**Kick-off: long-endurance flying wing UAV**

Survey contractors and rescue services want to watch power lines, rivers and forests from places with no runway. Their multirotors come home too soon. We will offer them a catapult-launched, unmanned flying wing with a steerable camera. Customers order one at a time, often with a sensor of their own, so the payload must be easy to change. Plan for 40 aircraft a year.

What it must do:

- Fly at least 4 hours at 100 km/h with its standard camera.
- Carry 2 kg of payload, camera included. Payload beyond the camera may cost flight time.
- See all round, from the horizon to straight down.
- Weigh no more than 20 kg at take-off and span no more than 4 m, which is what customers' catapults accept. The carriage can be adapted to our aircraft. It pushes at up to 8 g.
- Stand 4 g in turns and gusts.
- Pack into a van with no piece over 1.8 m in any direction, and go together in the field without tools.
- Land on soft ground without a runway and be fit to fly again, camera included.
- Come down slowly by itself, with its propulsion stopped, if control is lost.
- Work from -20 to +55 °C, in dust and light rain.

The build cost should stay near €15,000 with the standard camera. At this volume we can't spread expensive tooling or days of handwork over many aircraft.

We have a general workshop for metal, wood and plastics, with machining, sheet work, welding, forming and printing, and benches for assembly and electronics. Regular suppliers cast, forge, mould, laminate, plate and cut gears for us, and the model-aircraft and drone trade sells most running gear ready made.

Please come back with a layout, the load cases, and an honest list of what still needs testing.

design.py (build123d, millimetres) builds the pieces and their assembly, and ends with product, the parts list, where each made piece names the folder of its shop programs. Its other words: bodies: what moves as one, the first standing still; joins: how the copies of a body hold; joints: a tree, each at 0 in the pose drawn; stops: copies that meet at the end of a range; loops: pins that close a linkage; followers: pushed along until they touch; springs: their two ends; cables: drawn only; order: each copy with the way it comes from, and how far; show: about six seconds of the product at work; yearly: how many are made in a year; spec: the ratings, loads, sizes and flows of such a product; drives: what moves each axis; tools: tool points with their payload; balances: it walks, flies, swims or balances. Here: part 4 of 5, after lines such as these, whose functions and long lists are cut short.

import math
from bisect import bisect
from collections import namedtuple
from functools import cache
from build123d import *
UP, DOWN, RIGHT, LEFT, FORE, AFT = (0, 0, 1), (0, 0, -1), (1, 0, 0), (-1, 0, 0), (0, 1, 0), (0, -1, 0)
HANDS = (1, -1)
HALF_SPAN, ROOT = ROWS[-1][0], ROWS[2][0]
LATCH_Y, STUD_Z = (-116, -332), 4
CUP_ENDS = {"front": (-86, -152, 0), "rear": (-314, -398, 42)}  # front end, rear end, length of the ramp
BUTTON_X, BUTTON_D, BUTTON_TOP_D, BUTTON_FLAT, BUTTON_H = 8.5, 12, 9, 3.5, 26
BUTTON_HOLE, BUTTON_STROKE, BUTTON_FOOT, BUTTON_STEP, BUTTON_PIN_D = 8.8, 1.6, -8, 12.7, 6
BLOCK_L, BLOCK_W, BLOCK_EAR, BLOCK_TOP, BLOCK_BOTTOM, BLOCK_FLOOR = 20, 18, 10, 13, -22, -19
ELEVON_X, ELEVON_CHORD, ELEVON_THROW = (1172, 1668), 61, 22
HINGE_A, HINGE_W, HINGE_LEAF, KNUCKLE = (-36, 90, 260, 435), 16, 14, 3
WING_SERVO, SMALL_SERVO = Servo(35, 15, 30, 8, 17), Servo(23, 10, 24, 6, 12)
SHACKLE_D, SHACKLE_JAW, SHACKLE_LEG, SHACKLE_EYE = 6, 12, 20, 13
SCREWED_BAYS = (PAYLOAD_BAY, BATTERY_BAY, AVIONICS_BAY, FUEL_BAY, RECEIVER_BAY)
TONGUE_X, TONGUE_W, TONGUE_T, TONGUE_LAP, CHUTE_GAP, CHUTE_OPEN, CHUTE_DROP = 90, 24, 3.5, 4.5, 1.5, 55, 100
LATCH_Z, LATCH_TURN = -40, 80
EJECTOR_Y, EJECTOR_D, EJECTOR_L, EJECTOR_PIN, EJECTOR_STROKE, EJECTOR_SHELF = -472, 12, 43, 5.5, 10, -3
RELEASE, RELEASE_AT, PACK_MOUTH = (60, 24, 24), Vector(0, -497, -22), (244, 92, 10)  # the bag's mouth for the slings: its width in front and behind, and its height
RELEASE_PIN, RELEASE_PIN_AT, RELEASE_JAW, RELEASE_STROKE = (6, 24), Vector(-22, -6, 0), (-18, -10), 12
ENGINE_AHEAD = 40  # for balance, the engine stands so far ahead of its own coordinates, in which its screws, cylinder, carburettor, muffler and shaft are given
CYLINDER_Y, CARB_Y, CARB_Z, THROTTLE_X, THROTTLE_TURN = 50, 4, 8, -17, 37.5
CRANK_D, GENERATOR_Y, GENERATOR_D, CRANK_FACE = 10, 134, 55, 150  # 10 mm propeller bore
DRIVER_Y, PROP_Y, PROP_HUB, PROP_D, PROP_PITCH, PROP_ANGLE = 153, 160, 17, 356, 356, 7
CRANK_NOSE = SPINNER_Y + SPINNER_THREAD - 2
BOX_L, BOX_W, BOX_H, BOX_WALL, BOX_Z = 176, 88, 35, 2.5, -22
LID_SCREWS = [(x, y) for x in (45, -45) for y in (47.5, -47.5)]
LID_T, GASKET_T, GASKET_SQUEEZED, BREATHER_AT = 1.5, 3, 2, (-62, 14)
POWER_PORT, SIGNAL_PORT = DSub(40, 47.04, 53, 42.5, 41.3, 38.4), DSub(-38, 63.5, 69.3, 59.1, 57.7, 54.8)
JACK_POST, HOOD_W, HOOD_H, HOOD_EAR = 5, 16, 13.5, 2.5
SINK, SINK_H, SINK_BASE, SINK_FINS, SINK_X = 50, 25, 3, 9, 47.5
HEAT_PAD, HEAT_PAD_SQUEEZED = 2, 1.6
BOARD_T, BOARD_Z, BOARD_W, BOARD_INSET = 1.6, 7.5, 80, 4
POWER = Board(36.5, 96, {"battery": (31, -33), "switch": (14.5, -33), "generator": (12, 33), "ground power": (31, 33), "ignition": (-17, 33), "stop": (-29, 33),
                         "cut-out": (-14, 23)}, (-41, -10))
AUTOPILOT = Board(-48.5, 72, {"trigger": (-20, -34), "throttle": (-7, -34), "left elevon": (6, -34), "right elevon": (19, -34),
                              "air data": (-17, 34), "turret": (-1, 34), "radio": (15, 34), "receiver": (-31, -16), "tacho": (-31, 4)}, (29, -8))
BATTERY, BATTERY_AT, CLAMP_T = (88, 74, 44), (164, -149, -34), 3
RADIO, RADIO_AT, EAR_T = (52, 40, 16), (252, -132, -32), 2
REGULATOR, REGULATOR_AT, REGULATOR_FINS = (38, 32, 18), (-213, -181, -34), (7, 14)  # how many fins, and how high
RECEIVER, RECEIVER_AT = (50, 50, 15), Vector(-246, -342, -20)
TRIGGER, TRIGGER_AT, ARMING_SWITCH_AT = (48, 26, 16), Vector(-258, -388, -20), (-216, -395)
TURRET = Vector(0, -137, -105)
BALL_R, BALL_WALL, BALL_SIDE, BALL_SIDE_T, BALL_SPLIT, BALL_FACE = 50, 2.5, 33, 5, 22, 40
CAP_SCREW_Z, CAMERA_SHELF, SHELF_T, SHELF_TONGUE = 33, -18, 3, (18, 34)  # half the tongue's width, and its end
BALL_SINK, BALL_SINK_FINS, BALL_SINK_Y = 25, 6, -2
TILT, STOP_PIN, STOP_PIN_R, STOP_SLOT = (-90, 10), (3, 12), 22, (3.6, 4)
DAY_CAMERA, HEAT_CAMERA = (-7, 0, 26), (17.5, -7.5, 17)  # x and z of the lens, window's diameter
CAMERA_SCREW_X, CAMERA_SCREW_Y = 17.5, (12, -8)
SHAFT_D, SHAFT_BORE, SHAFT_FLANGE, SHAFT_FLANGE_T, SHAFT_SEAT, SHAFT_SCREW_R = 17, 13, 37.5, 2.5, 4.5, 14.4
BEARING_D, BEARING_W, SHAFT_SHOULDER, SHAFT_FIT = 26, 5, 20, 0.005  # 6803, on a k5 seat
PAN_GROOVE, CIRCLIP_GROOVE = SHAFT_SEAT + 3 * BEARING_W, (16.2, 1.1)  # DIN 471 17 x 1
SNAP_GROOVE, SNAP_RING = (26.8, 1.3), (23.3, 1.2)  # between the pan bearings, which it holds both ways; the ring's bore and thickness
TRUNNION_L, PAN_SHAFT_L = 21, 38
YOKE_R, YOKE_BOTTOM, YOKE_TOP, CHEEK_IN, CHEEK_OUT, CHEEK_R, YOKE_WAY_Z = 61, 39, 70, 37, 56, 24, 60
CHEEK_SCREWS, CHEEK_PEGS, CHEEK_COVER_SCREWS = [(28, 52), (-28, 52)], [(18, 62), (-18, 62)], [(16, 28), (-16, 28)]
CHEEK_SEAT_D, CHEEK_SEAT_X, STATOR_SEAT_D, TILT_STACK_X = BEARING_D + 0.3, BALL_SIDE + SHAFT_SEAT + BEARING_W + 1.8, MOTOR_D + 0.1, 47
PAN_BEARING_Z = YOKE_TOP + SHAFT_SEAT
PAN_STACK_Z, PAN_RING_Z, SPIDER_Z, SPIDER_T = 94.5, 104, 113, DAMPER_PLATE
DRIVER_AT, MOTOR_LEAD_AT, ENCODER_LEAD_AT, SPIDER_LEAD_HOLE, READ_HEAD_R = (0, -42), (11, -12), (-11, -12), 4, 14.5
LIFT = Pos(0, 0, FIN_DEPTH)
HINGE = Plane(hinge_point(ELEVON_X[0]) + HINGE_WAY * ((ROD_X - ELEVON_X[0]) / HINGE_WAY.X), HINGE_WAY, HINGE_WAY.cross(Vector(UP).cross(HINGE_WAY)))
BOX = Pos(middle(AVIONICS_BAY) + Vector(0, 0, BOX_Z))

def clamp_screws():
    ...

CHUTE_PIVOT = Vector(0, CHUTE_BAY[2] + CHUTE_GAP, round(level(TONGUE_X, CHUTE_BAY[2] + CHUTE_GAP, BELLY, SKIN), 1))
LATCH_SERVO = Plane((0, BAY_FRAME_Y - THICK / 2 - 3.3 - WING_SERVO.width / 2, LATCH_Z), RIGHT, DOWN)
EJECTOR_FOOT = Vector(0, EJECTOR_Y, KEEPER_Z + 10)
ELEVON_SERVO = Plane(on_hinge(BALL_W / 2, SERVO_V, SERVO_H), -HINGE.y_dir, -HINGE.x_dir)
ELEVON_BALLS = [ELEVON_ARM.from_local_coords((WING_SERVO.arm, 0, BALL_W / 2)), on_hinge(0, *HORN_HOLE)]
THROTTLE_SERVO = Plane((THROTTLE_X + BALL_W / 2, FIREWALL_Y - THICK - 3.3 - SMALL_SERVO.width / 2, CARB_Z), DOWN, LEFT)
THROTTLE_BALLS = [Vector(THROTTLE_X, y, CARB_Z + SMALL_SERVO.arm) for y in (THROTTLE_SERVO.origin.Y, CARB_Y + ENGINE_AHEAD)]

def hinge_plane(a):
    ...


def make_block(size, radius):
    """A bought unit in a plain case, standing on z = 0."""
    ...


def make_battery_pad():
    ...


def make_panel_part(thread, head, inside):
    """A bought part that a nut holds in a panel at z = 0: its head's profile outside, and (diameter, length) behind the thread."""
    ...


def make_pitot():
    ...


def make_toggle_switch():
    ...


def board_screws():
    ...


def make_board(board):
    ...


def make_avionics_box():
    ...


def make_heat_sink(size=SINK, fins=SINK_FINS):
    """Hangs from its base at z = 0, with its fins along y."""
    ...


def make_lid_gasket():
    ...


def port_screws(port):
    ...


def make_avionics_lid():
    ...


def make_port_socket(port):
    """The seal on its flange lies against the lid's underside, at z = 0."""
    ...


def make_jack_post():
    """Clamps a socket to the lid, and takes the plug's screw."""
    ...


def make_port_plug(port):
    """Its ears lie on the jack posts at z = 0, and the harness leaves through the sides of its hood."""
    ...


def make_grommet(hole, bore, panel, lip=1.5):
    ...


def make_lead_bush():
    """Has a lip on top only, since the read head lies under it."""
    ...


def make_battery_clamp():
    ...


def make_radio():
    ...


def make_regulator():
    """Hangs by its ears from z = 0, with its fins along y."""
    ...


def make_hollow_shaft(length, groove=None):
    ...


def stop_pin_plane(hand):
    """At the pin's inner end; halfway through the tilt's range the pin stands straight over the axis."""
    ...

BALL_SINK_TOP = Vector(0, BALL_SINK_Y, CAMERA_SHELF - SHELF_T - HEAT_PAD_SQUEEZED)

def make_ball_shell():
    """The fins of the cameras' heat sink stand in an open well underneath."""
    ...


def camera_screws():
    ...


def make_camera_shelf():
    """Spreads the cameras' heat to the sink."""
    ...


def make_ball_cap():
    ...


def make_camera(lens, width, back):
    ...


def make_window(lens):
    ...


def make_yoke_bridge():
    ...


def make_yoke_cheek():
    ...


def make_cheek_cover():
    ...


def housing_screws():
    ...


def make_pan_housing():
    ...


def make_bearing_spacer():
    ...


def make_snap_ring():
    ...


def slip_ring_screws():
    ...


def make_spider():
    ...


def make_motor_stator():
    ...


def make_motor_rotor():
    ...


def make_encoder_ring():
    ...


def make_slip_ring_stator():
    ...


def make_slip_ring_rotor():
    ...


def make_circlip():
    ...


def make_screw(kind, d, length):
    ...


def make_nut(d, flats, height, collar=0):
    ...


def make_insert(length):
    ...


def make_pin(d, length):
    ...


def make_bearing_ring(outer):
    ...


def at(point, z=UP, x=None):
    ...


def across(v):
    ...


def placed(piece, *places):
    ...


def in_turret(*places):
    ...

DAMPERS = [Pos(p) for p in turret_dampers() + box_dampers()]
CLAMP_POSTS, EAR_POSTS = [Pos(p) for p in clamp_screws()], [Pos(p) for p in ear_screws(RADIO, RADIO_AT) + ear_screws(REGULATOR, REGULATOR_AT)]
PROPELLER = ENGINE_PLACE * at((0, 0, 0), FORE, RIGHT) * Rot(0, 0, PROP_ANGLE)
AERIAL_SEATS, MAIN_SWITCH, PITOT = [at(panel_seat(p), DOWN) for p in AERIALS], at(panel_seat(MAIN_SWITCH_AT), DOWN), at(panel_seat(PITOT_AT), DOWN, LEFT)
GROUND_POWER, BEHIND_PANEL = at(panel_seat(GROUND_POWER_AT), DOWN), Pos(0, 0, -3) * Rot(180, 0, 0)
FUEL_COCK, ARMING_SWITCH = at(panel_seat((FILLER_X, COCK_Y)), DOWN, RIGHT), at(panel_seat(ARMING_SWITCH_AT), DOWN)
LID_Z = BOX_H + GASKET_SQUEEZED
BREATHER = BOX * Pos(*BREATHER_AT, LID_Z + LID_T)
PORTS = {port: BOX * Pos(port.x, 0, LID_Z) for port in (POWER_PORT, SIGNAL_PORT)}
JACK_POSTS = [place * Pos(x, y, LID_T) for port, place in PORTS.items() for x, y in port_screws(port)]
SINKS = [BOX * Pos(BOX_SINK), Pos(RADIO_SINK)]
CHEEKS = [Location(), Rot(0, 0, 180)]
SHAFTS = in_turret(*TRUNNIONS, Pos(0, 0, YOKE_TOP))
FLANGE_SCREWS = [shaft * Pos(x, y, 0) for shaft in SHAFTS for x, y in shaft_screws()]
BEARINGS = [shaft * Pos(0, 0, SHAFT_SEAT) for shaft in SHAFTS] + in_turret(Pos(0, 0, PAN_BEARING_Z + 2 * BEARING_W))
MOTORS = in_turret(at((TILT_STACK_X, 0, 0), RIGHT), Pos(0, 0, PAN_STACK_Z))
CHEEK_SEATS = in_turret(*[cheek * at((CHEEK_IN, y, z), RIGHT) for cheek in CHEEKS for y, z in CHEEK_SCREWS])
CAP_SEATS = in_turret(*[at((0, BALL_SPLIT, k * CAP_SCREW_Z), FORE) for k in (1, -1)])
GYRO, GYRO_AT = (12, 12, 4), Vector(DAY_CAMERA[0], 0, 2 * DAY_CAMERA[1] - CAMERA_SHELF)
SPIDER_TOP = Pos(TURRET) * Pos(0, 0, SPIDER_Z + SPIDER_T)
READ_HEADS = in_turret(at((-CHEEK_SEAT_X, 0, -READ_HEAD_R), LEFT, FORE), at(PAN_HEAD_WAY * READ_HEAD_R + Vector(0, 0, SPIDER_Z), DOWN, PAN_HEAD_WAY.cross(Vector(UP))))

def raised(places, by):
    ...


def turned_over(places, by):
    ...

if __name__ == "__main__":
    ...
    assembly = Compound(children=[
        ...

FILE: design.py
        *placed(make_block(TRIGGER, 3), Pos(TRIGGER_AT)),  # Parachute trigger
        *placed(make_toggle_switch(), ARMING_SWITCH),  # Arming switch

        *placed(make_block(BATTERY, 9), Pos(BATTERY_AT)),  # Battery
        *placed(make_battery_pad(), Pos(BATTERY_AT) * Pos(0, 0, BATTERY[2])),  # Battery pad
        *placed(make_battery_clamp(), Pos((clamp_screws()[0] + clamp_screws()[1]) / 2) * Pos(0, 0, CLAMP_T / 2)),  # Battery clamp
        *placed(make_radio(), Pos(RADIO_AT)),  # Data link radio
        *placed(make_regulator(), Pos(REGULATOR_AT)),  # Generator regulator
        *placed(make_screw("button", 3, 8), *raised(CLAMP_POSTS, CLAMP_T), *raised(EAR_POSTS, EAR_T)),  # Equipment screw
        *placed(make_panel_part(6, [(5, 0), (5, 18), (4, 22), (3, 84), (1.5, 86)], (4, 2)), *AERIAL_SEATS),  # Aerial
        *placed(make_toggle_switch(), MAIN_SWITCH),  # Main switch
        *placed(make_panel_part(8, [(6.5, 0), (6.5, 3), (5, 3.5), (5, 9)], (5, 3)), GROUND_POWER),  # Ground power socket
        *placed(make_nut(6, 10, 3.2), *[place * BEHIND_PANEL for place in AERIAL_SEATS], MAIN_SWITCH, *turned_over([BREATHER], -LID_T), ARMING_SWITCH),  # Panel nut M6
        *placed(make_pitot(), PITOT),  # Pitot probe
        *placed(make_block(RECEIVER, 12), Pos(RECEIVER_AT)),  # Satellite receiver
        *placed(make_avionics_box(), BOX),  # Avionics box
        *placed(make_insert(4), *[BOX * Pos(x, y, BOARD_Z) for x, y in board_screws()]),  # Board insert
        *placed(make_board(POWER), BOX * Pos(POWER.x, 0, BOARD_Z)),  # Power board
        *placed(make_board(AUTOPILOT), BOX * Pos(AUTOPILOT.x, 0, BOARD_Z)),  # Autopilot board
        *placed(make_screw("button", 3, 6), *[BOX * Pos(x, y, BOARD_Z + BOARD_T) for x, y in board_screws()]),  # Board screw
        *placed(make_lid_gasket(), BOX * Pos(0, 0, BOX_H)),  # Lid gasket
        *placed(make_avionics_lid(), BOX * Pos(0, 0, LID_Z + LID_T / 2)),  # Avionics lid
        *placed(make_port_socket(POWER_PORT), PORTS[POWER_PORT]),  # Power socket
        *placed(make_port_socket(SIGNAL_PORT), PORTS[SIGNAL_PORT]),  # Signal socket
        *placed(make_jack_post(), *JACK_POSTS),  # Jack post
        *placed(make_port_plug(POWER_PORT), PORTS[POWER_PORT] * Pos(0, 0, LID_T + JACK_POST)),  # Power plug
        *placed(make_port_plug(SIGNAL_PORT), PORTS[SIGNAL_PORT] * Pos(0, 0, LID_T + JACK_POST)),  # Signal plug
        *placed(make_screw("button", 3, 6), *raised(JACK_POSTS, JACK_POST + HOOD_EAR)),  # Plug screw
        *placed(make_panel_part(6, [(5, 0), (5, 3.5), (4, 4.5)], (5, 0.5)), BREATHER),  # Breather
        *placed(make_heat_sink(), *SINKS),  # Heat sink
        *placed(make_block((SINK, SINK, HEAT_PAD), 1), *SINKS),  # Thermal pad
        *placed(make_insert(6), *[BOX * Pos(x, y, LID_Z) for x, y in LID_SCREWS]),  # Lid insert
        *placed(make_screw("button", 3, 6), *[BOX * Pos(x, y, LID_Z + LID_T) for x, y in LID_SCREWS]),  # Lid screw

        *placed(make_ball_shell(), Pos(TURRET)),  # Ball shell
        *placed(make_ball_cap(), Pos(TURRET)),  # Ball cap
        *placed(make_camera_shelf(), *in_turret(Pos(0, 0, CAMERA_SHELF - SHELF_T / 2))),  # Camera shelf
        *placed(make_heat_sink(BALL_SINK, BALL_SINK_FINS), *in_turret(Pos(BALL_SINK_TOP))),  # Camera heat sink
        *placed(make_block((BALL_SINK, BALL_SINK, HEAT_PAD), 1), *in_turret(Pos(BALL_SINK_TOP))),  # Camera thermal pad
        *placed(make_pin(*STOP_PIN), *in_turret(*[stop_pin_plane(hand).location for hand in HANDS])),  # Tilt stop pin
        *placed(make_block(GYRO, 1), *in_turret(Pos(GYRO_AT))),  # Rate gyro
        *placed(make_camera(DAY_CAMERA, 28, -22), Pos(TURRET)),  # Daylight camera
        *placed(make_camera(HEAT_CAMERA, 19, -14), Pos(TURRET)),  # Thermal camera
        *placed(make_window(DAY_CAMERA), *in_turret(at((DAY_CAMERA[0], BALL_FACE, DAY_CAMERA[1]), AFT))),  # Glass window
        *placed(make_window(HEAT_CAMERA), *in_turret(at((HEAT_CAMERA[0], BALL_FACE, HEAT_CAMERA[1]), AFT))),  # Germanium window
        *placed(make_screw("cap", 2, 6), *in_turret(*[at(p, DOWN) for p in camera_screws()])),  # Camera screw
        *placed(make_insert(6), *CAP_SEATS),  # Cap insert
        *placed(make_screw("button", 3, 8), *raised(CAP_SEATS, 3)),  # Cap screw
        *placed(make_hollow_shaft(TRUNNION_L), *SHAFTS[:2]),  # Trunnion
        *placed(make_hollow_shaft(PAN_SHAFT_L, PAN_GROOVE), SHAFTS[2]),  # Pan shaft
        *placed(make_insert(4), *FLANGE_SCREWS),  # Flange insert
        *placed(make_screw("countersunk", 3, 6), *raised(FLANGE_SCREWS, SHAFT_FLANGE_T)),  # Flange screw
        *placed(make_bearing_ring(False), *BEARINGS),  # Bearing inner ring
        *placed(make_bearing_ring(True), *BEARINGS),  # Bearing outer ring
        *placed(make_motor_stator(), *MOTORS),  # Gimbal motor stator
        *placed(make_motor_rotor(), *MOTORS),  # Gimbal motor rotor
        *placed(make_encoder_ring(), *in_turret(at((-TILT_STACK_X - 2, 0, 0), LEFT), Pos(0, 0, PAN_RING_Z))),  # Encoder ring
        *placed(make_block((8, 7, 4), 1), *READ_HEADS),  # Encoder read head
        *placed(make_yoke_bridge(), Pos(TURRET)),  # Yoke bridge
        *placed(make_yoke_cheek(), *in_turret(*CHEEKS)),  # Yoke cheek
        *placed(make_insert(6), *CHEEK_SEATS),  # Cheek insert
        *placed(make_screw("button", 3, 10), *raised(CHEEK_SEATS, 4)),  # Cheek screw
        *placed(make_cheek_cover(), *in_turret(*[cheek * Pos(CHEEK_OUT, 0, 0) for cheek in CHEEKS])),  # Cheek cover
        *placed(make_screw("tapping", 2.2, 6.5), *in_turret(*[cheek * at((CHEEK_OUT + 2, y, z), RIGHT) for cheek in CHEEKS for y, z in CHEEK_COVER_SCREWS])),  # Cheek cover screw
        *placed(make_pan_housing(), *in_turret(Pos(0, 0, PAN_BEARING_Z))),  # Pan housing
        *placed(make_snap_ring(), *in_turret(Pos(0, 0, PAN_BEARING_Z + BEARING_W))),  # Snap ring
        *placed(make_bearing_spacer(), *in_turret(Pos(0, 0, PAN_BEARING_Z + BEARING_W + SNAP_RING[1]))),  # Bearing spacer
        *placed(make_circlip(), *in_turret(Pos(0, 0, PAN_BEARING_Z + 3 * BEARING_W))),  # Circlip
        *placed(make_spider(), *in_turret(Pos(0, 0, SPIDER_Z + SPIDER_T / 2))),  # Turret spider
        *placed(make_screw("button", 3, 10), *[SPIDER_TOP * Pos(x, y, 0) for x, y in housing_screws()]),  # Spider screw
        *placed(make_grommet(SPIDER_LEAD_HOLE, 2.2, SPIDER_T), SPIDER_TOP * Pos(*MOTOR_LEAD_AT, -SPIDER_T / 2)),  # Motor lead grommet
        *placed(make_lead_bush(), SPIDER_TOP * Pos(*ENCODER_LEAD_AT, 0)),  # Encoder lead bush
        *placed(make_slip_ring_stator(), SPIDER_TOP),  # Slip ring stator
        *placed(make_slip_ring_rotor(), SPIDER_TOP),  # Slip ring rotor
        *placed(make_screw("cap", 2, 6), *[SPIDER_TOP * Pos(x, y, 2) for x, y in slip_ring_screws()]),  # Slip ring screw
        *placed(make_block((40, 24, 9), 2), SPIDER_TOP * Pos(*DRIVER_AT, 0)),  # Gimbal driver
    ])


# ---------------------------------------------------------------- the product

def world(point, hand=1):
    p = Vector(point) + LIFT.position
    return [round(v, 3) for v in (hand * p.X, p.Y, p.Z)]


def way_of(way, hand=1):
    way = Vector(way).normalized()
    return [round(v, 6) for v in (hand * way.X, way.Y, way.Z)]


def copies(name, first=1, last=None):
    return [f"{name}-{k}" for k in range(first, (last or first) + 1)]


def one(*names, k=1):
    return [f"{name}-{k}" for name in names]


def made(material, finish, *names, **words):
    return {name: {"folder": name.lower().replace(" ", "_"), "material": material, "finish": finish, **words} for name in names}


def thread(male, d, pitch, a, b):
    return {"male": male, "d": d, "pitch": pitch, "from": list(a), "to": list(b)}


def bought(name, material, finish, grams, *threads):
    return {"bought": name, "material": material, "finish": finish, "grams": grams, **({"threads": list(threads)} if threads else {})}


def standard(size, *names):
    return {name: {"bought": size, "finish": "brass" if size.startswith("INSERT") else "stainless steel"} for name in names}


def panel_thread(d):
    return thread(True, d, 0.75, (0, 0, 0), (0, 0, -9))


SIDES = [("Right", 1, 1), ("Left", -1, 2)]  # name, hand, number of the copy
GREY = "#b4bcc6 paint"
WING_RIBS = [f"Wing rib {letter}" for letter in "ABCDEFG"]
ELEVON_FRAME = ["Elevon spar", "Inner elevon rib", "Middle elevon rib", "Outer elevon rib"]
ENGINE = "four-stroke petrol aero engine 26 cc, 1.6 kW at 9000 rpm, with carburettor, muffler and Hall sensor"
ENGINE_PARTS = ["Engine crankcase", "Engine rear cover", "Engine cylinder", "Carburettor", "Throttle barrel", "Muffler", "Engine crankshaft"]
GENERATOR = "outer-rotor generator 55 mm, three-phase, 100 W, 18 to 32 V"
SERVO = "digital wing servo 35 x 15 x 30, 6 V, 3 A at stall, 2 N m, steel gears 300:1, magnetic encoder, with arm and plug-in lead"
THROTTLE = "digital micro servo 23 x 10 x 24, 6 V, 0.5 N m, steel gears, potentiometer, with arm"
MOTOR = "frameless gimbal motor 40 x 6, bore 17, 12 V, 0.07 N m"
EJECTOR = "long-stroke spring plunger 12 x 43, stroke 10, 7 to 18 N"
ISOLATOR = "rubber isolator 16 x 20 M5, two studs 15 mm, CR 70 Shore A, 14 N/mm in shear"
RELEASE_UNIT = "servo canopy release for 3 kN, 6 V 1 A, draws its 6 mm pin by 12 with 200 N"
WING_SOCKET, TOGGLE = "blind-mating wing socket in a floating mount, 0.75 each way, 3 poles, 10 A", "sealed toggle switch M6, locking lever, 28 V 10 A"
LEAF, LINK, SLIP_RING = "pinned aileron hinge 16 x 28 with glue holes, nylon", "ball link M3 with ball for M2", "capsule slip ring 12.4 mm, 18 ways, 2 A"

PIECES = {
    **made("PC", GREY, "Lower body skin", "Upper body skin", *[f"{side} {half} {what} skin" for side, _, _ in SIDES for half in ("lower", "upper") for what in ("wing", "elevon")],
           "Elevon spar"),
    **made("plywood", "birch", "Front spar frame", "Rear spar frame", "Bay frame", "Tail frame", "Firewall", "Nose longeron", "Aft longeron", "Tank cradle",
           "Front joiner web", "Rear joiner web", "Main spar", "Root bay rib", *WING_RIBS[:3], *WING_RIBS[4:6], "Middle elevon rib", "Horn cheek"),
    **made("plywood", GREY, "Body root rib", "Root filler rib", "Wing root rib", "Rear spar", WING_RIBS[3], WING_RIBS[6], "Tip rib", "Inner elevon rib", "Outer elevon rib", "Fin"),

    **made("PA12", GREY, "Right nose cheek", "Left nose cheek", "Right blister", "Left blister", "Right servo cover", "Left servo cover", "Payload hatch", "Battery hatch", "Avionics hatch", "Fuel hatch", "Receiver hatch",
           *[f"{side} {end} latch cup" for side, _, _ in SIDES for end in CUP_ENDS], "Parachute hatch", "Ball shell", "Ball cap", "Yoke bridge", "Yoke cheek", "Cheek cover"),
    **made("PA12", "#4a525a plastic", "Cock lever", "Right spar knee", "Left spar knee", "Joiner nose", "Sling collar", "Right servo frame", "Left servo frame", "Latch servo mount",
           "Throttle servo mount", "Tank saddle", "Stop button seat", "Tail block", "Payload hatch frame", "Battery hatch frame", "Avionics hatch frame",
           "Fuel hatch frame", "Receiver hatch frame", "Parachute hatch frame", "Avionics box"),
    **made("aluminium 6061-T6", "aluminium", "Riser lug", "Elevon horn", "Battery clamp", "Bridle tube", "Engine back plate", "Engine beam", "Spinner",
           "Avionics lid", "Trunnion", "Pan shaft", "Pan housing", "Bearing spacer", "Turret spider", "Camera shelf"),
    **made("aluminium 6061-T6", "black anodised aluminium", "Latch block", "Tail fitting"),
    **made("stainless steel 304", "stainless steel", "Heat shield", "Catapult lug", "Latch spring"),
    **made("stainless steel 303", "stainless steel", "Wing stud", "Fin pin", "Latch button", "Drive washer"),
    **made("HDPE", "white plastic", "Fuel tank"),
    **made("foam", "black foam", "Tank pad", "Ignition pad", "Battery pad", "Lid gasket"),
    **made("FR4", "green", "Power board", "Autopilot board"),

    # Machine screws that have no lock nut get thread lock. The panel nuts are the fine-pitch ones sold with their parts, in the sizes of ISO 4035
    **standard("ISO7380 M3x6", "Saddle screw", "Plug screw", "Board screw", "Lid screw"),
    **standard("ISO7380 M3x8", "Hatch screw", "Equipment screw", "Cap screw"), **standard("ISO7380 M3x20", "Damper screw"),
    **standard("ISO7380 M3x10", "Tail screw", "Cheek screw", "Spider screw"), **standard("ISO7380 M3x12", "Latch screw"), **standard("ISO10642 M3x6", "Flange screw"),
    **standard("ISO7380 M5x20", "Lug bolt"), **standard("ISO10642 M4x50", "Spar bolt"),
    **standard("ISO4762 M4x16", "Engine screw, thread lock"), **standard("ISO4762 M4x35", "Limiter screw"),
    **standard("ISO4762 M2x10", "Ball screw M2"), **standard("ISO4762 M2x6", "Camera screw", "Slip ring screw"),
    **standard("TAPPING 2.2x6.5", "Servo screw", "Cheek cover screw"), **standard("ROD M3x40", "Pushrod"), **standard("ROD M3x80", "Throttle rod"),
    **standard("ISO10511 M4", "Lock nut M4"), **standard("ISO7040 M5", "Isolator nut", "Lug nut"), **standard("ISO7040 M6", "Stud nut"),
    **standard("ISO4035 M8x0.75", "Panel nut M8"), **standard("ISO4035 M6x0.75", "Panel nut M6"),
    **standard("ISO7089 M4", "Spar bolt washer"), **standard("ISO7089 M5", "Washer M5"), **standard("ISO7089 M6", "Stud washer"),
    **standard("ISO2338 3x12", "Drive pin", "Tilt stop pin"), "Launch pad": {"bought": "FOOT 20x3", "finish": "black rubber"},
    **standard("ISO7089 M10", "Propeller washer"), **standard("ISO4032 M10x1", "Propeller nut"), **standard("BEARING 6803", "Bearing inner ring", "Bearing outer ring"),
    **standard("INSERT M3x6", "Tail insert", "Hatch insert", "Post insert", "Lid insert", "Cap insert", "Cheek insert"),
    **standard("INSERT M3x4", "Saddle insert", "Board insert", "Flange insert"),

    "Joiner": bought("square carbon joiner tube 24.9 x 2, 493 long, matched to its sleeve", "carbon fibre", "black plastic", 140),
    "Spar tube": bought("square carbon sleeve tube 30 x 2.5, mandrel-moulded bore 25, 632 long, cross-drilled", "carbon fibre", "black plastic", 269),
    "Joiner socket": bought("square carbon sleeve tube 30 x 2.5, mandrel-moulded bore 25, 254 long", "carbon fibre", "black plastic", 108),
    **dict.fromkeys(("Lower spar cap", "Upper spar cap"), bought("pultruded carbon strip 6 x 3, 1290 long", "carbon fibre", "black plastic", 36)),
    **dict.fromkeys(("Lower root cap", "Upper root cap"), bought("pultruded carbon strip 6 x 3, 433 long", "carbon fibre", "black plastic", 12)),
    **dict.fromkeys(("Right wing tape", "Left wing tape"), bought("woven glass tape 30 x 0.4, 1540 long, laid in epoxy", "glass fibre", "white plastic", 32)),
    **dict.fromkeys(("Right body tape", "Left body tape"), bought("woven glass tape 30 x 0.4, 220 long, laid in epoxy", "glass fibre", "white plastic", 4.5)),
    "Engine crankcase": bought(ENGINE, "aluminium", "aluminium", 390),
    "Engine rear cover": bought(ENGINE, "aluminium", "black anodised aluminium", 25),
    "Engine cylinder": bought(ENGINE, "aluminium", "aluminium", 380),
    "Carburettor": bought(ENGINE, "aluminium", "chrome", 45),
    "Throttle barrel": bought(ENGINE, "steel", "blackened steel", 6, thread(False, 2, 0.4, (SMALL_SERVO.arm, 0, 0), (SMALL_SERVO.arm, 0, -2.5))),
    "Muffler": bought(ENGINE, "aluminium", "aluminium", 110),
    "Engine crankshaft": bought(ENGINE, "steel", "steel", 110, thread(True, CRANK_D, 1, (0, 0, PROP_Y + 10), (0, 0, CRANK_NOSE))),
    "Crank key": bought("parallel key DIN 6885 A 3 x 3 x 10", "steel C45", "steel", 0.7),
    "Generator stator": bought(GENERATOR, "laminated steel and copper", "blackened steel", 85),
    "Generator rotor": bought(GENERATOR, "steel with magnets", "blackened steel", 110),
    "Generator regulator": bought("potted buck-boost generator regulator, three-phase 15 to 75 V in, 28 V 100 W out, current-limited, with over-voltage cut-off",
                                  "aluminium", "black anodised aluminium", 70),
    "Propeller": bought("carbon propeller 14 x 14, two blades, right-hand, bore 10, drilled for two drive pins", "carbon fibre", "#62655f plastic", 75),
    "Ignition module": bought("capacitor-discharge ignition 6 V 3 W, with tacho output and rev limiter at 9000 rpm", "aluminium", "aluminium", 110),
    "Isolator stud": bought(ISOLATOR, "steel", "zinc steel", 4.5, thread(True, 5, 0.8, (0, 0, 0), (0, 0, -15))),
    "Isolator rubber": bought(ISOLATOR, "rubber CR", "black rubber", 4.5),
    "Limiter sleeve": bought("spacer sleeve 6 x 4.2 x 28", "aluminium", "aluminium", 1.1),
    "Limiter washer": bought("penny washer M4, 16 x 1.2", "stainless steel", "stainless steel", 1.8),
    "Lug washer": bought("large washer ISO 7093 M5, 15 x 1", "stainless steel", "stainless steel", 1.2),
    "Damper rubber": bought("half of a silicone gel bush mount 12 x 5.5, collar 7, for a 4 mm plate, 15 N/mm the pair", "silicone", "black rubber", 0.7),
    "Damper sleeve": bought("spacer sleeve 4 x 3.1 x 14", "brass", "brass", 0.6),
    "Damper washer": bought("penny washer M3, 12 x 1", "stainless steel", "stainless steel", 0.8),
    "Servo case": bought(SERVO, "aluminium", "dark red paint", 38),
    "Servo output": bought(SERVO, "aluminium", "aluminium", 4, thread(False, 2, 0.4, (WING_SERVO.arm, 0, 0), (WING_SERVO.arm, 0, -2.5))),
    "Throttle servo case": bought(THROTTLE, "aluminium", "dark red paint", 17),
    "Throttle servo output": bought(THROTTLE, "aluminium", "aluminium", 3, thread(False, 2, 0.4, (SMALL_SERVO.arm, 0, 0), (SMALL_SERVO.arm, 0, -2.5))),
    "Ball link": bought(LINK, "PA6-GF30", "black plastic", 0.6, thread(False, 3, 0.5, (8, 0, 0), (18, 0, 0))),
    "Link ball": bought(LINK, "brass", "nickel", 0.7),
    "Hinge wing leaf": bought(LEAF, "PA6", "white plastic", 0.4),
    "Hinge elevon leaf": bought(LEAF, "PA6", "white plastic", 0.3),
    "Root socket": bought(WING_SOCKET, "PA6", "green plastic", 4),
    "Root socket frame": bought(WING_SOCKET, "PA6", "black plastic", 2),
    "Root plug": bought("blind-mating wing plug, 3 poles, 10 A", "PA6", "green plastic", 5),
    "Parachute pack": bought("recovery parachute 8 m2 for 18 kg, packed in its deployment bag", "nylon fabric", "orange fabric", 740),
    "Ejector body": bought(EJECTOR, "stainless steel", "stainless steel", 20),
    "Ejector pin": bought(EJECTOR, "stainless steel", "stainless steel", 4),
    "Parachute trigger": bought("parachute trigger unit with watchdog, barometer, touchdown sensor and its own protected lithium cell, 5 V in, two servo outputs 6 V 3 A, "
                                "engine cut-out contact 2 A, arming input and fired output", "ABS", "black plastic", 38),
    "Canopy release body": bought(RELEASE_UNIT, "aluminium", "black anodised aluminium", 65),
    "Canopy release pin": bought(RELEASE_UNIT, "stainless steel", "stainless steel", 5),
    "Shackle bow": bought("bow of a D shackle 6 mm, breaking load 15 kN", "stainless steel", "stainless steel", 20,
                          thread(False, SHACKLE_D, 1, (-SHACKLE_JAW / 2, 0, 0), (-SHACKLE_JAW / 2 - SHACKLE_D, 0, 0))),
    "Shackle pin": bought("screw pin of a D shackle 6 mm, wire-locked", "stainless steel", "stainless steel", 7,
                          thread(True, SHACKLE_D, 1, (0, 0, 1 - SHACKLE_JAW - SHACKLE_D), (0, 0, -SHACKLE_JAW - 2 * SHACKLE_D))),
    "Tank stopper": bought("expanding petrol tank stopper 20 mm, with three brass tubes", "rubber FKM", "black rubber", 14),
    "Fuel pickup": bought("felt clunk filter 14 mm for 3 mm hose", "brass", "brass", 14),
    "Filler valve": bought("self-sealing fuelling valve M8 for 3 mm hose", "aluminium", "aluminium", 5, panel_thread(8)),
    "Tank vent": bought("tank vent with roll-over valve M8 for 3 mm hose", "aluminium", "aluminium", 5, panel_thread(8)),
    "Fuel cock": bought("quarter-turn petrol shut-off cock M8 for 3 mm hose, FKM seals", "aluminium", "aluminium", 9, thread(True, 8, 0.75, (0, 0, -3), (0, 0, 6))),
    "Hose clip": bought("snap-in clip for 5 mm hose, base for bonding", "PA6", "black plastic", 0.5),
    "Hose grommet": bought("FKM grommet, hole 10, bore 5, groove 6", "rubber FKM", "black rubber", 1.2),
    "Frame grommet": bought("FKM cable grommet, hole 14, bore 8, groove 6, sealed round its leads", "rubber FKM", "black rubber", 2),
    "Engine stop button": bought("sealed latching stop button M8, normally closed, 24 V 3 A", "PA6", "#8a2228 plastic", 5, panel_thread(8)),
    **dict.fromkeys(("Main switch", "Arming switch"), bought(TOGGLE, "steel", "nickel", 8, thread(True, 6, 0.75, (0, 0, -3), (0, 0, 6)))),
    "Battery": bought("lithium-ion battery 4S2P 21700, 14.4 V 9 Ah, with protection, balancer, thermistor and plug", "lithium-ion cells", "blue plastic", 620),
    "Ground power socket": bought("sealed panel socket M8, 3 poles, 60 V 3 A", "brass", "nickel", 7, panel_thread(8)),
    "Data link radio": bought("encrypted data and video link radio 12 V 15 W", "aluminium", "black anodised aluminium", 75),
    "Aerial": bought("whip aerial with bulkhead base, 50 ohm", "TPU", "black plastic", 14, panel_thread(6)),
    "Pitot probe": bought("pitot-static probe with air data sensor, CAN, 5 V", "aluminium", "aluminium", 28, panel_thread(8)),
    "Satellite receiver": bought("satellite receiver with aerial and compass, CAN, 5 V 1 W", "ABS", "black plastic", 40),
    "Heat sink": bought("extruded heat sink 50 x 50 x 25, 1.5 K/W in a draught", "aluminium", "black anodised aluminium", 52),
    "Thermal pad": bought("ultra-soft thermal gap pad 50 x 50 x 2, 3 W/mK", "silicone", "grey rubber", 14),
    "Camera heat sink": bought("extruded heat sink 25 x 25 x 25, 4 K/W in a draught", "aluminium", "black anodised aluminium", 15),
    "Camera thermal pad": bought("ultra-soft thermal gap pad 25 x 25 x 2, 3 W/mK", "silicone", "grey rubber", 3.5),
    "Breather": bought("screw-in membrane breather M6, with its seal", "PA6", "black plastic", 1, panel_thread(6)),
    **{f"{name} socket": bought(f"sealed D-sub panel socket for rear mounting, {ways} ways, 5 A each, with its gasket", "tinned steel and PBT", "nickel", grams,
                                *[thread(False, 3, 0.5, (x, y, 0), (x, y, -5.5)) for x, y in port_screws(port)])
       for name, port, ways, grams in (("Power", POWER_PORT, 25, 16), ("Signal", SIGNAL_PORT, 37, 22))},
    "Jack post": bought("sealed D-sub jack post M3, hexagon 5 x 5", "brass", "nickel", 1, thread(True, 3, 0.5, (0, 0, 0), (0, 0, -6)), thread(False, 3, 0.5, (0, 0, JACK_POST), (0, 0, 0.8))),
    "Power plug": bought("D-sub plug, 25 ways, 5 A each, in a low side-entry hood", "PBT", "black plastic", 18),
    "Signal plug": bought("D-sub plug, 37 ways, 5 A each, in a low side-entry hood", "PBT", "black plastic", 25),
    "Plug lead grommet": bought("slit silicone cable grommet, hole 16, bore 4, groove 6.5", "silicone", "black rubber", 2),
    "Firewall grommet": bought("silicone cable grommet, hole 12, bore 8, groove 6.5", "silicone", "black rubber", 1),
    "Motor lead grommet": bought("EPDM cable grommet, hole 4, bore 2.2, groove 4", "rubber EPDM", "black rubber", 0.1),
    "Encoder lead bush": bought("EPDM cable bush with one lip, hole 4, bore 2.2, 4 long", "rubber EPDM", "black rubber", 0.1),
    "Daylight camera": bought("daylight zoom camera block 10x, 12 V 4 W", "aluminium", "black anodised aluminium", 75,
                              *[thread(False, 2, 0.4, (-CAMERA_SCREW_X, y, CAMERA_SHELF), (-CAMERA_SCREW_X, y, CAMERA_SHELF + 4)) for y in CAMERA_SCREW_Y]),
    "Thermal camera": bought("thermal camera core 640 x 512 with lens, 1 W", "aluminium", "black anodised aluminium", 32,
                             *[thread(False, 2, 0.4, (CAMERA_SCREW_X, y, CAMERA_SHELF), (CAMERA_SCREW_X, y, CAMERA_SHELF + 4)) for y in CAMERA_SCREW_Y]),
    "Glass window": bought("coated glass window 26 x 1.5", "glass", "clear", 2),
    "Germanium window": bought("germanium window 17 x 1.5", "germanium", "black chrome", 1.8),
    "Gimbal motor stator": bought(MOTOR, "laminated steel and copper", "copper", 42),
    "Gimbal motor rotor": bought(MOTOR, "steel with magnets", "nickel", 15),
    "Encoder ring": bought("magnet ring 28 x 17 for an absolute encoder", "ferrite on steel", "blackened steel", 8),
    "Encoder read head": bought("absolute magnetic encoder read head, 17 bit", "FR4", "green", 1),
    "Rate gyro": bought("three-axis rate gyro module for the gimbal driver, 3.3 V", "FR4", "green", 1),
    "Slip ring stator": bought(SLIP_RING, "PBT", "black plastic", 7),
    "Slip ring rotor": bought(SLIP_RING, "PBT", "black plastic", 2),
    "Gimbal driver": bought("two-axis gimbal driver with video encoder, 12 V 2 A", "aluminium", "black anodised aluminium", 22),
    "Circlip": {**bought("shaft circlip DIN 471 17 x 1", "spring steel", "blackened steel", 0.8), "flexible": True},
    "Snap ring": {**bought("bore snap ring SB 26 x 1.2, without lugs", "spring steel", "blackened steel", 1.2), "flexible": True},
}

BODIES = {
    "airframe": ["Lower body skin-1"],
    "propeller": [*one("Engine crankshaft", "Crank key", "Generator rotor", "Drive washer", "Propeller", "Propeller washer", "Propeller nut", "Spinner"), *copies("Drive pin", 1, 2)],
    "throttle barrel": ["Throttle barrel-1", "Link ball-6", "Ball screw M2-6"],
    "throttle arm": ["Throttle servo output-1", "Link ball-5", "Ball screw M2-5"],
    "throttle rod": ["Throttle rod-1", *copies("Ball link", 5, 6)],
    "parachute latch": ["Servo output-3"],
    "hatch ejector": ["Ejector pin-1"],
    "parachute hatch": one("Parachute hatch", "Parachute pack", "Canopy release body"),
    "canopy release": ["Canopy release pin-1"],
    "turret yoke": [*one("Yoke bridge", "Pan shaft", "Circlip", "Slip ring rotor", "Gimbal motor stator", "Encoder read head"), *one("Gimbal motor rotor", "Encoder ring", k=2),
                    *copies("Yoke cheek", 1, 2), *copies("Cheek cover", 1, 2), *copies("Cheek insert", 1, 4), *copies("Cheek screw", 1, 4), *copies("Cheek cover screw", 1, 4),
                    *copies("Flange insert", 7, 9), *copies("Flange screw", 7, 9), *copies("Bearing outer ring", 1, 2), *copies("Bearing inner ring", 3, 4)],
    "camera ball": [*one("Ball shell", "Ball cap", "Daylight camera", "Thermal camera", "Glass window", "Germanium window", "Gimbal motor rotor", "Encoder ring"),
                    *one("Camera shelf", "Camera heat sink", "Camera thermal pad", "Rate gyro"), *copies("Tilt stop pin", 1, 2),
                    *copies("Camera screw", 1, 4), *copies("Cap insert", 1, 2), *copies("Cap screw", 1, 2), *copies("Trunnion", 1, 2), *copies("Flange insert", 1, 6),
                    *copies("Flange screw", 1, 6), *copies("Bearing inner ring", 1, 2)],
}


def hinge(name, on, moves, point, axis, span=None, hand=1, **words):
    """On the left the axis is mirrored and turned round, so that like angles give mirrored moves."""
    return {"name": name, "type": "hinge", "on": on, "moves": moves, "at": world(point, hand), "axis": way_of(Vector(axis) * hand, hand), **({"range": span} if span else {}), **words}


JOINTS = [
    hinge("propeller", "airframe", "propeller", (0, PROP_Y + ENGINE_AHEAD, 0), FORE),
    hinge("throttle", "airframe", "throttle arm", THROTTLE_SERVO.origin, RIGHT, [-THROTTLE_TURN, THROTTLE_TURN]),
    hinge("throttle rod", "throttle arm", "throttle rod", THROTTLE_BALLS[0], RIGHT),
    hinge("throttle barrel", "airframe", "throttle barrel", (THROTTLE_X, CARB_Y + ENGINE_AHEAD, CARB_Z), RIGHT),
    hinge("parachute latch", "airframe", "parachute latch", LATCH_SERVO.origin, UP, [0, LATCH_TURN]),
    {"name": "parachute hatch", "type": "turn-slide", "on": "airframe", "moves": "parachute hatch", "at": world(CHUTE_PIVOT), "axis": list(DOWN), "about": list(LEFT),
     "range": {"turn": [0, CHUTE_OPEN], "slide": [0, CHUTE_DROP]}, "comes_out": True, "after": {"parachute latch": LATCH_TURN, "parachute hatch.turn": CHUTE_OPEN},
     "holds_by": ["Servo output-3", "Parachute hatch-1"]},  # shut, it rests on the latch's arm; let go, its weight and the airstream take it away
    {"name": "hatch ejector", "type": "slide", "on": "airframe", "moves": "hatch ejector", "at": world(EJECTOR_FOOT), "axis": list(DOWN), "range": [0, EJECTOR_STROKE]},
    {"name": "canopy release", "type": "slide", "on": "parachute hatch", "moves": "canopy release", "at": world(RELEASE_AT + RELEASE_PIN_AT), "axis": list(RIGHT), "range": [0, RELEASE_STROKE]},
    hinge("camera pan", "airframe", "turret yoke", TURRET, UP),
    hinge("camera tilt", "turret yoke", "camera ball", TURRET, RIGHT, list(TILT)),
]
LOOPS = [{"between": ["throttle rod", "throttle barrel"], "at": world(THROTTLE_BALLS[1]), "axis": list(RIGHT)}]
STOPS = []
SPRINGS = []
FOLLOWERS = [{"joint": "hatch ejector", "between": ["Ejector pin-1", "Parachute hatch-1"], "toward": 1}]
DRIVES = [
    {"joint": "propeller", "by": ["Engine crankcase-1", "Engine crankshaft-1"], "rated": 1.7, "peak": 2, "speed": 54000, "brake": False},
    {"joint": "throttle", "by": ["Throttle servo case-1", "Throttle servo output-1"], "rated": 0.2, "peak": 0.5, "speed": 250, "brake": False},
    {"joint": "parachute latch", "by": ["Servo case-3", "Servo output-3"], "rated": 0.8, "peak": 2, "speed": 400, "brake": False},
    {"joint": "canopy release", "by": one("Canopy release body", "Canopy release pin"), "rated": 200, "peak": 300, "speed": 12, "brake": False},
    {"joint": "camera pan", "by": ["Gimbal motor stator-2", "Gimbal motor rotor-2"], "rated": 0.07, "peak": 0.2, "speed": 120, "brake": False},
    {"joint": "camera tilt", "by": ["Gimbal motor stator-1", "Gimbal motor rotor-1"], "rated": 0.07, "peak": 0.2, "speed": 120, "brake": False},
]


def joined(how, host, *guests):
    return [[guest, host, how] for guest in guests]


NOSE_CHEEKS = one("Right nose cheek", "Left nose cheek")
BODY_FRAME = [*one("Front spar frame", "Rear spar frame", "Bay frame", "Tail frame", "Firewall", "Tail block"), *NOSE_CHEEKS,
              *[copy for name in ("Body root rib", "Nose longeron", "Aft longeron") for copy in copies(name, 1, 2)]]
HATCH_FRAMES = one("Payload hatch frame", "Battery hatch frame", "Avionics hatch frame", "Fuel hatch frame", "Receiver hatch frame", "Parachute hatch frame")
BODY_TAPES = one("Right body tape", "Left body tape")
BODY_SCREWS = 4 * len(SCREWED_BAYS)
JOINS = [
    *joined("glue", "Lower body skin-1", "Upper body skin-1", *BODY_FRAME, *HATCH_FRAMES, *copies("Tank cradle", 1, 2), *BODY_TAPES, *copies("Launch pad", 1, 2)),
    *joined("glue", "Upper body skin-1", *BODY_FRAME, *BODY_TAPES, "Tank saddle-1", "Stop button seat-1"),
    *[join for frame_ in one("Rear spar frame", "Bay frame") for join in joined("glue", frame_, "Tank saddle-1", *copies("Tank cradle", 1, 2))],
    *joined("glue", "Bridle tube-1", *copies("Aft longeron", 1, 2), *copies("Sling collar", 1, 2)),
    *joined("glue", "Front spar frame-1", "Spar tube-1", "Riser lug-1", *copies("Nose longeron", 1, 2), *copies("Body root rib", 1, 2)),
    *joined("glue", "Rear spar frame-1", "Spar tube-1", "Riser lug-1", *copies("Aft longeron", 1, 2), *copies("Body root rib", 1, 2), *copies("Tank pad", 1, 2)),
    *joined("glue", "Bay frame-1", *copies("Aft longeron", 1, 2), *copies("Body root rib", 1, 2), *copies("Tank pad", 3, 4), "Latch servo mount-1"),
    *joined("glue", "Tail frame-1", *copies("Aft longeron", 1, 2)),
    *joined("glue", "Firewall-1", *copies("Nose longeron", 1, 2), *NOSE_CHEEKS, "Throttle servo mount-1"),
    *joined("glue", "Receiver hatch-1", "Satellite receiver-1", "Parachute trigger-1"), *joined("linked", "Riser lug-1", "Shackle pin-1"),
    *joined("glue", "Spar tube-1", "Hose clip-1"), *joined("glue", "Nose longeron-1", *copies("Hose clip", 2, 3)),
    *joined("glue", "Ignition pad-1", "Nose longeron-2", "Ignition module-1"), *joined("glue", "Tank saddle-1", *copies("Tank pad", 9, 10)),
    *joined("glue", "Battery clamp-1", "Battery pad-1"), *joined("glue", "Avionics box-1", "Lid gasket-1", "Heat sink-1"),
    *joined("glue", "Battery hatch-1", "Heat sink-2"),
    *joined("glue", "Parachute pack-1", "Parachute hatch-1", "Canopy release body-1"), *joined("glue", "Latch servo mount-1", "Ejector body-1"),
    *joined("press", "Fuel tank-1", "Tank stopper-1"), *joined("press", "Fuel cock-1", "Cock lever-1"), *joined("glue", "Engine crankcase-1", "Generator stator-1"), *joined("glue", "Drive washer-1", *copies("Drive pin", 1, 2)),
    *joined("press", "Tail block-1", "Tail insert-1"), *joined("press", "Tank saddle-1", *copies("Saddle insert", 1, 2)),
    *[join for k in range(len(SCREWED_BAYS)) for join in joined("press", HATCH_FRAMES[k], *copies("Hatch insert", 4 * k + 1, 4 * k + 4))],
    *joined("press", "Payload hatch-1", *copies("Post insert", 1, 4)), *joined("press", "Avionics hatch-1", *copies("Post insert", 5, 8), *copies("Post insert", 13, 14)),
    *joined("press", "Battery hatch-1", *copies("Post insert", 9, 12)), *joined("press", "Avionics box-1", *copies("Board insert", 1, 8), *copies("Lid insert", 1, 4)),
    *joined("press", "Ball shell-1", *copies("Cap insert", 1, 2), *copies("Flange insert", 1, 6)),
    *joined("press", "Yoke bridge-1", *copies("Cheek insert", 1, 4), *copies("Flange insert", 7, 9)),
    *joined("glue", "Ball cap-1", "Glass window-1", "Germanium window-1", "Camera shelf-1"), *joined("glue", "Daylight camera-1", "Rate gyro-1"),
    *joined("glue", "Ball shell-1", "Camera heat sink-1", *copies("Tilt stop pin", 1, 2)),
    *joined("glue", "Trunnion-1", "Gimbal motor rotor-1"), *joined("glue", "Trunnion-2", "Encoder ring-1"),
    *joined("glue", "Yoke cheek-1", "Gimbal motor stator-1"), *joined("glue", "Yoke cheek-2", "Encoder read head-1"),
    *joined("glue", "Pan shaft-1", "Gimbal motor rotor-2", "Encoder ring-2", "Slip ring rotor-1"), *joined("press", "Pan shaft-1", *copies("Bearing inner ring", 3, 4)),
    *joined("glue", "Pan housing-1", "Gimbal motor stator-2"), *joined("press", "Pan housing-1", *copies("Bearing outer ring", 3, 4)),
    *joined("glue", "Turret spider-1", "Encoder read head-2", "Encoder lead bush-1", "Gimbal driver-1"),
]


def put(names, way=None, travel=40, **words):
    step = {"put": [names] if isinstance(names, str) else names, **words}
    return {**step, "from": way_of(way), "travel": travel} if way else step


def fitted(name, steps, way, travel, **words):
    """A group that is built aside, and then put in."""
    return [{"group": name, "steps": steps}, put("@" + name, way, travel, **words)]


def bearing(k):
    return one("Bearing inner ring", "Bearing outer ring", k=k)


def ball_link(k):
    return one("Ball link", "Link ball", k=k)


def on_dampers(first, steps):
    """The lower halves of four dampers, what they carry, and the upper halves."""
    four = lambda name, k=first: put(copies(name, k, k + 3), UP)
    return [four("Damper rubber"), four("Damper sleeve"), *steps, four("Damper rubber", first + len(DAMPERS)), four("Damper washer"), four("Damper screw")]


def wing_steps(side, hand, k):
    """The order in which one wing is built."""
    out, inward = Vector(hand, 0, 0), Vector(-hand, 0, 0)
    flip = (lambda v: v) if hand > 0 else across
    a, b = 2 * k - 1, 2 * k
    hinges = copies("Hinge wing leaf", 4 * k - 3, 4 * k) + copies("Hinge elevon leaf", 4 * k - 3, 4 * k)
    along_rod = flip(ELEVON_BALLS[1] - ELEVON_BALLS[0])
    root = [put(f"Wing root rib-{k}"), put(f"Root filler rib-{k}", inward), put(one("Front joiner web", "Rear joiner web", k=k), out), put(f"Joiner socket-{k}", inward, 280),
            put(f"Root plug-{k}", inward), put(copies("Latch block", a, b), UP, 70), put(copies("Latch screw", 4 * k - 3, 4 * k), inward),
            put(copies("Latch spring", a, b), UP, 70), put(copies("Latch button", a, b), UP, 70), put([f"{side} {end} latch cup-1" for end in CUP_ENDS], UP)]
    elevon = [put(f"{side} lower elevon skin-1"), *fitted(f"{side} elevon spar", [put(f"Elevon spar-{k}"), put(f"Elevon horn-{k}", flip(-HINGE.y_dir))], UP, 40),
              put([*one(*ELEVON_FRAME[1:], k=k), *copies("Horn cheek", a, b)], UP), put(hinges, UP), put(f"{side} upper elevon skin-1", UP)]
    servo = [put(one("Servo case", "Servo output", k=k)), put(ball_link(a), flip(-HINGE.x_dir)), put(f"Ball screw M2-{a}", flip(-HINGE.x_dir)),
             put(f"Pushrod-{k}", along_rod), put(ball_link(b), along_rod), put(f"{side} servo cover-1", DOWN), put(copies("Servo screw", a, b), flip(HINGE.z_dir))]
    return [put(f"{side} lower wing skin-1"), put(f"{side} wing tape-1", path=[[0, -4, 1], [0, 0, 50]]),
            *fitted(f"{side} servo frame", [put(f"{side} servo frame-1"), put(copies("Hatch insert", BODY_SCREWS + a, BODY_SCREWS + b), DOWN)], UP, 40),
            put(f"Lower spar cap-{k}", UP), put(f"Lower root cap-{k}", UP), *fitted(f"{side} wing root", root, UP, 100), put(one("Main spar", "Rear spar", k=k), UP, 70),
            put(f"{side} spar knee-1", UP, 60), put(one("Root bay rib", *WING_RIBS, "Tip rib", k=k), UP, 70), put(f"Upper spar cap-{k}", UP), put(f"Upper root cap-{k}", UP),
            {"group": f"{side} elevon", "steps": elevon}, put(f"@{side} elevon", path=[list(flip(hinge_plane(HINGE_A[1]).y_dir * -3)), [0, 0, 60]]),
            put(f"{side} upper wing skin-1", UP, 60), put(f"{side} blister-1", UP),
            *fitted(f"{side} servo", servo, DOWN, 70), put(copies("Hatch screw", BODY_SCREWS + a, BODY_SCREWS + b), DOWN), put(f"Ball screw M2-{b}", flip(-HINGE.x_dir), 15)]


for side, hand, k in SIDES:
    name, a, b = side.lower(), 2 * k - 1, 2 * k
    knee, cheeks, cups = f"{side} spar knee-1", copies("Horn cheek", a, b), [f"{side} {end} latch cup-1" for end in CUP_ENDS]
    wing_frame = [*one("Root filler rib", "Wing root rib", "Front joiner web", "Rear spar", "Root bay rib", *WING_RIBS, "Tip rib", k=k), knee, f"{side} wing tape-1"]
    BODIES[f"{name} elevon"] = [*one(f"{side} lower elevon skin", f"{side} upper elevon skin"), *one(*ELEVON_FRAME, "Elevon horn", k=k), *cheeks,
                                *copies("Hinge elevon leaf", 4 * k - 3, 4 * k), f"Link ball-{b}", f"Ball screw M2-{b}"]
    BODIES[f"{name} servo arm"] = [f"Servo output-{k}", f"Link ball-{a}", f"Ball screw M2-{a}"]
    BODIES[f"{name} pushrod"] = [f"Pushrod-{k}", *copies("Ball link", a, b)]
    JOINTS += [hinge(f"{name} elevon", "airframe", f"{name} elevon", HINGE.origin, HINGE.x_dir, [-ELEVON_THROW, ELEVON_THROW], hand),
               hinge(f"{name} servo arm", "airframe", f"{name} servo arm", ELEVON_SERVO.origin, HINGE.x_dir, None, hand),
               hinge(f"{name} pushrod", f"{name} servo arm", f"{name} pushrod", ELEVON_BALLS[0], HINGE.x_dir, None, hand)]
    LOOPS += [{"between": [f"{name} pushrod", f"{name} elevon"], "at": world(ELEVON_BALLS[1], hand), "axis": way_of(HINGE.x_dir, hand)}]
    DRIVES += [{"joint": f"{name} elevon", "by": one("Servo case", "Servo output", k=k), "rated": 0.8, "peak": 2, "speed": 400, "brake": False}]
    JOINS += [*joined("glue", f"{side} lower wing skin-1", f"{side} upper wing skin-1", *wing_frame, *one("Lower spar cap", "Lower root cap", k=k), f"{side} servo frame-1"),
              *joined("glue", f"{side} upper wing skin-1", *wing_frame, *one("Upper spar cap", "Upper root cap", k=k), f"{side} blister-1",
                      *cups, *copies("Hinge wing leaf", 4 * k - 3, 4 * k)),
              *joined("glue", f"Main spar-{k}", *one("Lower spar cap", "Upper spar cap", *WING_RIBS, k=k)),
              *joined("glue", f"Rear joiner web-{k}", *one("Lower root cap", "Upper root cap", WING_RIBS[0], "Root bay rib", k=k)),
              *joined("glue", knee, *one("Main spar", "Lower spar cap", "Upper spar cap", "Rear joiner web", "Lower root cap", "Upper root cap", k=k)),
              *joined("glue", f"Front joiner web-{k}", f"{WING_RIBS[0]}-{k}"),
              *joined("glue", f"Wing root rib-{k}", *one("Root filler rib", "Front joiner web", "Rear joiner web", "Root plug", k=k)),
              *[join for cup in cups for join in joined("glue", cup, *one("Root filler rib", "Wing root rib", k=k))],
              *joined("glue", f"Joiner socket-{k}", *one("Front joiner web", "Rear joiner web", WING_RIBS[0], k=k)),
              *joined("glue", f"{side} lower elevon skin-1", f"{side} upper elevon skin-1", *one(*ELEVON_FRAME, k=k)),
              *joined("glue", f"{side} upper elevon skin-1", *one(*ELEVON_FRAME, k=k), *copies("Hinge elevon leaf", 4 * k - 3, 4 * k)),
              *[join for cheek in cheeks for join in joined("glue", cheek, *one("Elevon horn", "Elevon spar", k=k), *one(f"{side} lower elevon skin", f"{side} upper elevon skin"))],
              *joined("glue", f"Elevon spar-{k}", f"Elevon horn-{k}", *copies("Hinge elevon leaf", 4 * k - 3, 4 * k)),
              *joined("glue", f"Rear spar-{k}", *copies("Hinge wing leaf", 4 * k - 3, 4 * k)),
              *joined("glue", f"Joiner-{k}", *copies("Joiner nose", a, b)), *joined("glue", f"Nose longeron-{k}", f"Catapult lug-{k}"),
              *joined("press", f"{side} servo frame-1", *copies("Hatch insert", BODY_SCREWS + a, BODY_SCREWS + b)),
              *joined("glue", f"Body root rib-{k}", *copies("Fin pin", a, b), *copies("Wing stud", a, b), f"Root socket frame-{k}"),
              *joined("glue", f"Aft longeron-{k}", f"Tank pad-{4 + k}"), *joined("glue", f"Tank cradle-{k}", f"Tank pad-{6 + k}"),
              *joined("glue", f"Yoke cheek-{k}", f"Bearing outer ring-{k}"), *joined("press", f"Trunnion-{k}", f"Bearing inner ring-{k}")]
    for number, end, y in zip((a, b), CUP_ENDS, LATCH_Y):
        button, centre = f"{name} {end} wing latch", Vector(ROOT + BUTTON_X, y, STUD_Z)
        BODIES[button] = [f"Latch button-{number}"]
        JOINTS += [{"name": button, "type": "slide", "on": "airframe", "moves": button, "at": world(centre, hand), "axis": list(DOWN), "range": [0, BUTTON_STROKE]}]
        STOPS += [{"joint": button, "at": 0, "between": one("Latch button", "Wing stud", k=number)}, {"joint": button, "at": BUTTON_STROKE, "between": one("Latch button", "Latch block", k=number)}]
        SPRINGS += [{"copy": f"Latch spring-{number}", "from": ["airframe", world(centre + Vector(0, 0, BLOCK_FLOOR), hand)], "to": [button, world(centre + Vector(0, 0, BUTTON_FOOT), hand)]}]


def longeron_steps(hand, k):
    out, inward, bolts = (hand, 0, 0), (-hand, 0, 0), (4 * k - 3, 4 * k)
    return [put(f"Nose longeron-{k}"), put(f"Catapult lug-{k}", out), put(copies("Lug washer", *bolts), inward), put(copies("Lug bolt", *bolts), inward), put(copies("Lug nut", *bolts), out)]


FRAME_STEPS = [
    put("Spar tube-1"), put("Hose clip-1", DOWN), put("Front spar frame-1", FORE), put("Riser lug-1", AFT), put("Rear spar frame-1", AFT), put(copies("Spar bolt", 1, 5), AFT, 70),
    put(copies("Spar bolt washer", 1, 5), FORE), put(copies("Lock nut M4", 1, 5), FORE),
    put([*copies("Frame grommet", 1, 3), "Hose grommet-1"], FORE), put([*copies("Frame grommet", 4, 6), "Hose grommet-2"], AFT),
    *fitted("nose box", [put("Firewall-1"), put(NOSE_CHEEKS, FORE), put("Heat shield-1", FORE, 60),
                         put(["Plug lead grommet-1", *copies("Firewall grommet", 1, 2)], FORE, 60),
                         put(copies("Isolator stud", 1, 8) + copies("Isolator rubber", 1, 4), FORE, 60), put(copies("Washer M5", 1, 4), AFT), put(copies("Isolator nut", 1, 4), AFT),
                         *[step for side, hand, k in SIDES for step in fitted(f"{side} longeron", longeron_steps(hand, k), (hand, 0, 0), 40)]], FORE, 40),
    put(copies("Hose clip", 2, 3), LEFT), put(copies("Aft longeron", 1, 2), AFT), put("Bay frame-1", UP, 120),
    put("Tail frame-1", UP, 110),
    *[step for side, hand, k in SIDES for step in fitted(f"{side} root rib", [
        put(f"Body root rib-{k}"), put(copies("Wing stud", 2 * k - 1, 2 * k) + copies("Fin pin", 2 * k - 1, 2 * k), (hand, 0, 0)),
        put(one("Root socket", "Root socket frame", k=k), (hand, 0, 0))], (hand, 0, 0), 50)]]
ENGINE_STEPS = [
    put(one(*ENGINE_PARTS)), put("Engine beam-1", RIGHT), put("Engine beam-2", AFT, 130), put(copies("Engine screw, thread lock", 1, 4), UP), put("Engine back plate-1", AFT),
    put(copies("Engine screw, thread lock", 5, 8), AFT), put("Crank key-1", Plane(PROPELLER).x_dir, 15), put(one("Generator stator", "Generator rotor"), FORE, 70),
    *fitted("drive washer", [put("Drive washer-1"), put(copies("Drive pin", 1, 2), FORE)], FORE, 50), put("Propeller-1", FORE, 50), put("Propeller washer-1", FORE), put("Propeller nut-1", FORE),
    put("Spinner-1", FORE)]
THROTTLE_STEPS = [
    put(one("Throttle servo case", "Throttle servo output")), put("Throttle servo mount-1", FORE), put(copies("Servo screw", 7, 8), AFT), put(ball_link(5), LEFT),
    put("Ball screw M2-5", LEFT), put("Throttle rod-1", FORE), put(ball_link(6), FORE)]
BALL_STEPS = [
    put("Ball shell-1"), put(copies("Cap insert", 1, 2), FORE), put(copies("Flange insert", 1, 3), RIGHT), put(copies("Flange insert", 4, 6), LEFT),
    put("Trunnion-1", RIGHT), put(copies("Flange screw", 1, 3), RIGHT), put("Trunnion-2", LEFT), put(copies("Flange screw", 4, 6), LEFT),
    put("Tilt stop pin-1", RIGHT), put("Tilt stop pin-2", LEFT),
    *fitted("cameras", [put("Ball cap-1"), put(one("Glass window", "Germanium window"), FORE), put("Camera shelf-1", AFT), put(one("Daylight camera", "Thermal camera"), AFT, 70),
                        put(copies("Camera screw", 1, 4), DOWN), put("Rate gyro-1", UP)], FORE, 70), put(copies("Cap screw", 1, 2), FORE),
    put("Camera thermal pad-1", DOWN), put("Camera heat sink-1", DOWN)]
TURRET_STEPS = [
    put("Yoke bridge-1"), put(copies("Flange insert", 7, 9), UP), put(copies("Cheek insert", 1, 2), RIGHT), put(copies("Cheek insert", 3, 4), LEFT),
    put("Pan shaft-1", UP), put(copies("Flange screw", 7, 9), UP), *fitted("camera ball", BALL_STEPS, DOWN, 40),
    *[step for side, hand, k in SIDES for step in (
        *fitted(f"{side} cheek", [put(f"Yoke cheek-{k}"), put(bearing(k), (-hand, 0, 0))], (hand, 0, 0), 40), put(copies("Cheek screw", 2 * k - 1, 2 * k), (hand, 0, 0)))],
    put(one("Gimbal motor stator", "Gimbal motor rotor"), RIGHT), put("Encoder read head-1", LEFT), put("Encoder ring-1", LEFT),
    put("Cheek cover-1", RIGHT), put(copies("Cheek cover screw", 1, 2), RIGHT), put("Cheek cover-2", LEFT), put(copies("Cheek cover screw", 3, 4), LEFT),
    *fitted("pan housing", [put("Pan housing-1"), put(bearing(3), UP, 50), put("Snap ring-1", UP, 50), put("Bearing spacer-1", UP, 50), put(bearing(4), UP, 50)], UP, 50),
    put("Circlip-1", UP), put(one("Gimbal motor stator", "Gimbal motor rotor", k=2), UP), put("Encoder ring-2", UP),
    *fitted("spider", [put("Turret spider-1"), put("Encoder read head-2", DOWN), put(one("Gimbal driver", "Motor lead grommet", "Encoder lead bush"), UP)], UP, 20), put(copies("Spider screw", 1, 4), UP),
    put(one("Slip ring stator", "Slip ring rotor"), UP), put(copies("Slip ring screw", 1, 2), UP)]
PAYLOAD_STEPS = [put("Payload hatch-1"), put(copies("Post insert", 1, 4), UP), *on_dampers(1, fitted("turret", TURRET_STEPS, UP, 180))]
BATTERY_STEPS = [
    put("Battery hatch-1"), put(copies("Post insert", 9, 12), UP), put(copies("Aerial", 1, 2), DOWN), put(copies("Panel nut M6", 1, 2), UP), put("Main switch-1", UP, 60),
    put("Panel nut M6-3", DOWN), put("Ground power socket-1", DOWN), put("Panel nut M8-5", UP),
    put("Heat sink-2", UP), put("Thermal pad-2", UP), put(one("Battery", "Data link radio"), UP, 60),
    *fitted("battery clamp", [put("Battery clamp-1"), put("Battery pad-1", DOWN)], UP, 20),
    put(copies("Equipment screw", 1, 4), UP)]
AVIONICS_STEPS = [
    put("Avionics hatch-1"), put(copies("Post insert", 5, 8) + copies("Post insert", 13, 14), UP), put("Pitot probe-1", DOWN), put("Panel nut M8-4", UP),
    put("Generator regulator-1", UP, 50), put(copies("Equipment screw", 5, 6), UP),
    *on_dampers(5, fitted("box", [put("Avionics box-1"), put("Heat sink-1", UP, 60), put(copies("Board insert", 1, 8) + copies("Lid insert", 1, 4), UP)], UP, 40)),
    put("Thermal pad-1", UP), put(one("Power board", "Autopilot board"), UP), put(copies("Board screw", 1, 8), UP), put("Lid gasket-1", UP),
    *fitted("lid", [put("Avionics lid-1"), put(one("Power socket", "Signal socket"), DOWN), put(["Breather-1", *copies("Jack post", 1, 4)], UP), put("Panel nut M6-4", DOWN)], UP, 40),
    put(copies("Lid screw", 1, 4), UP), put(one("Power plug", "Signal plug"), UP), put(copies("Plug screw", 1, 4), UP)]
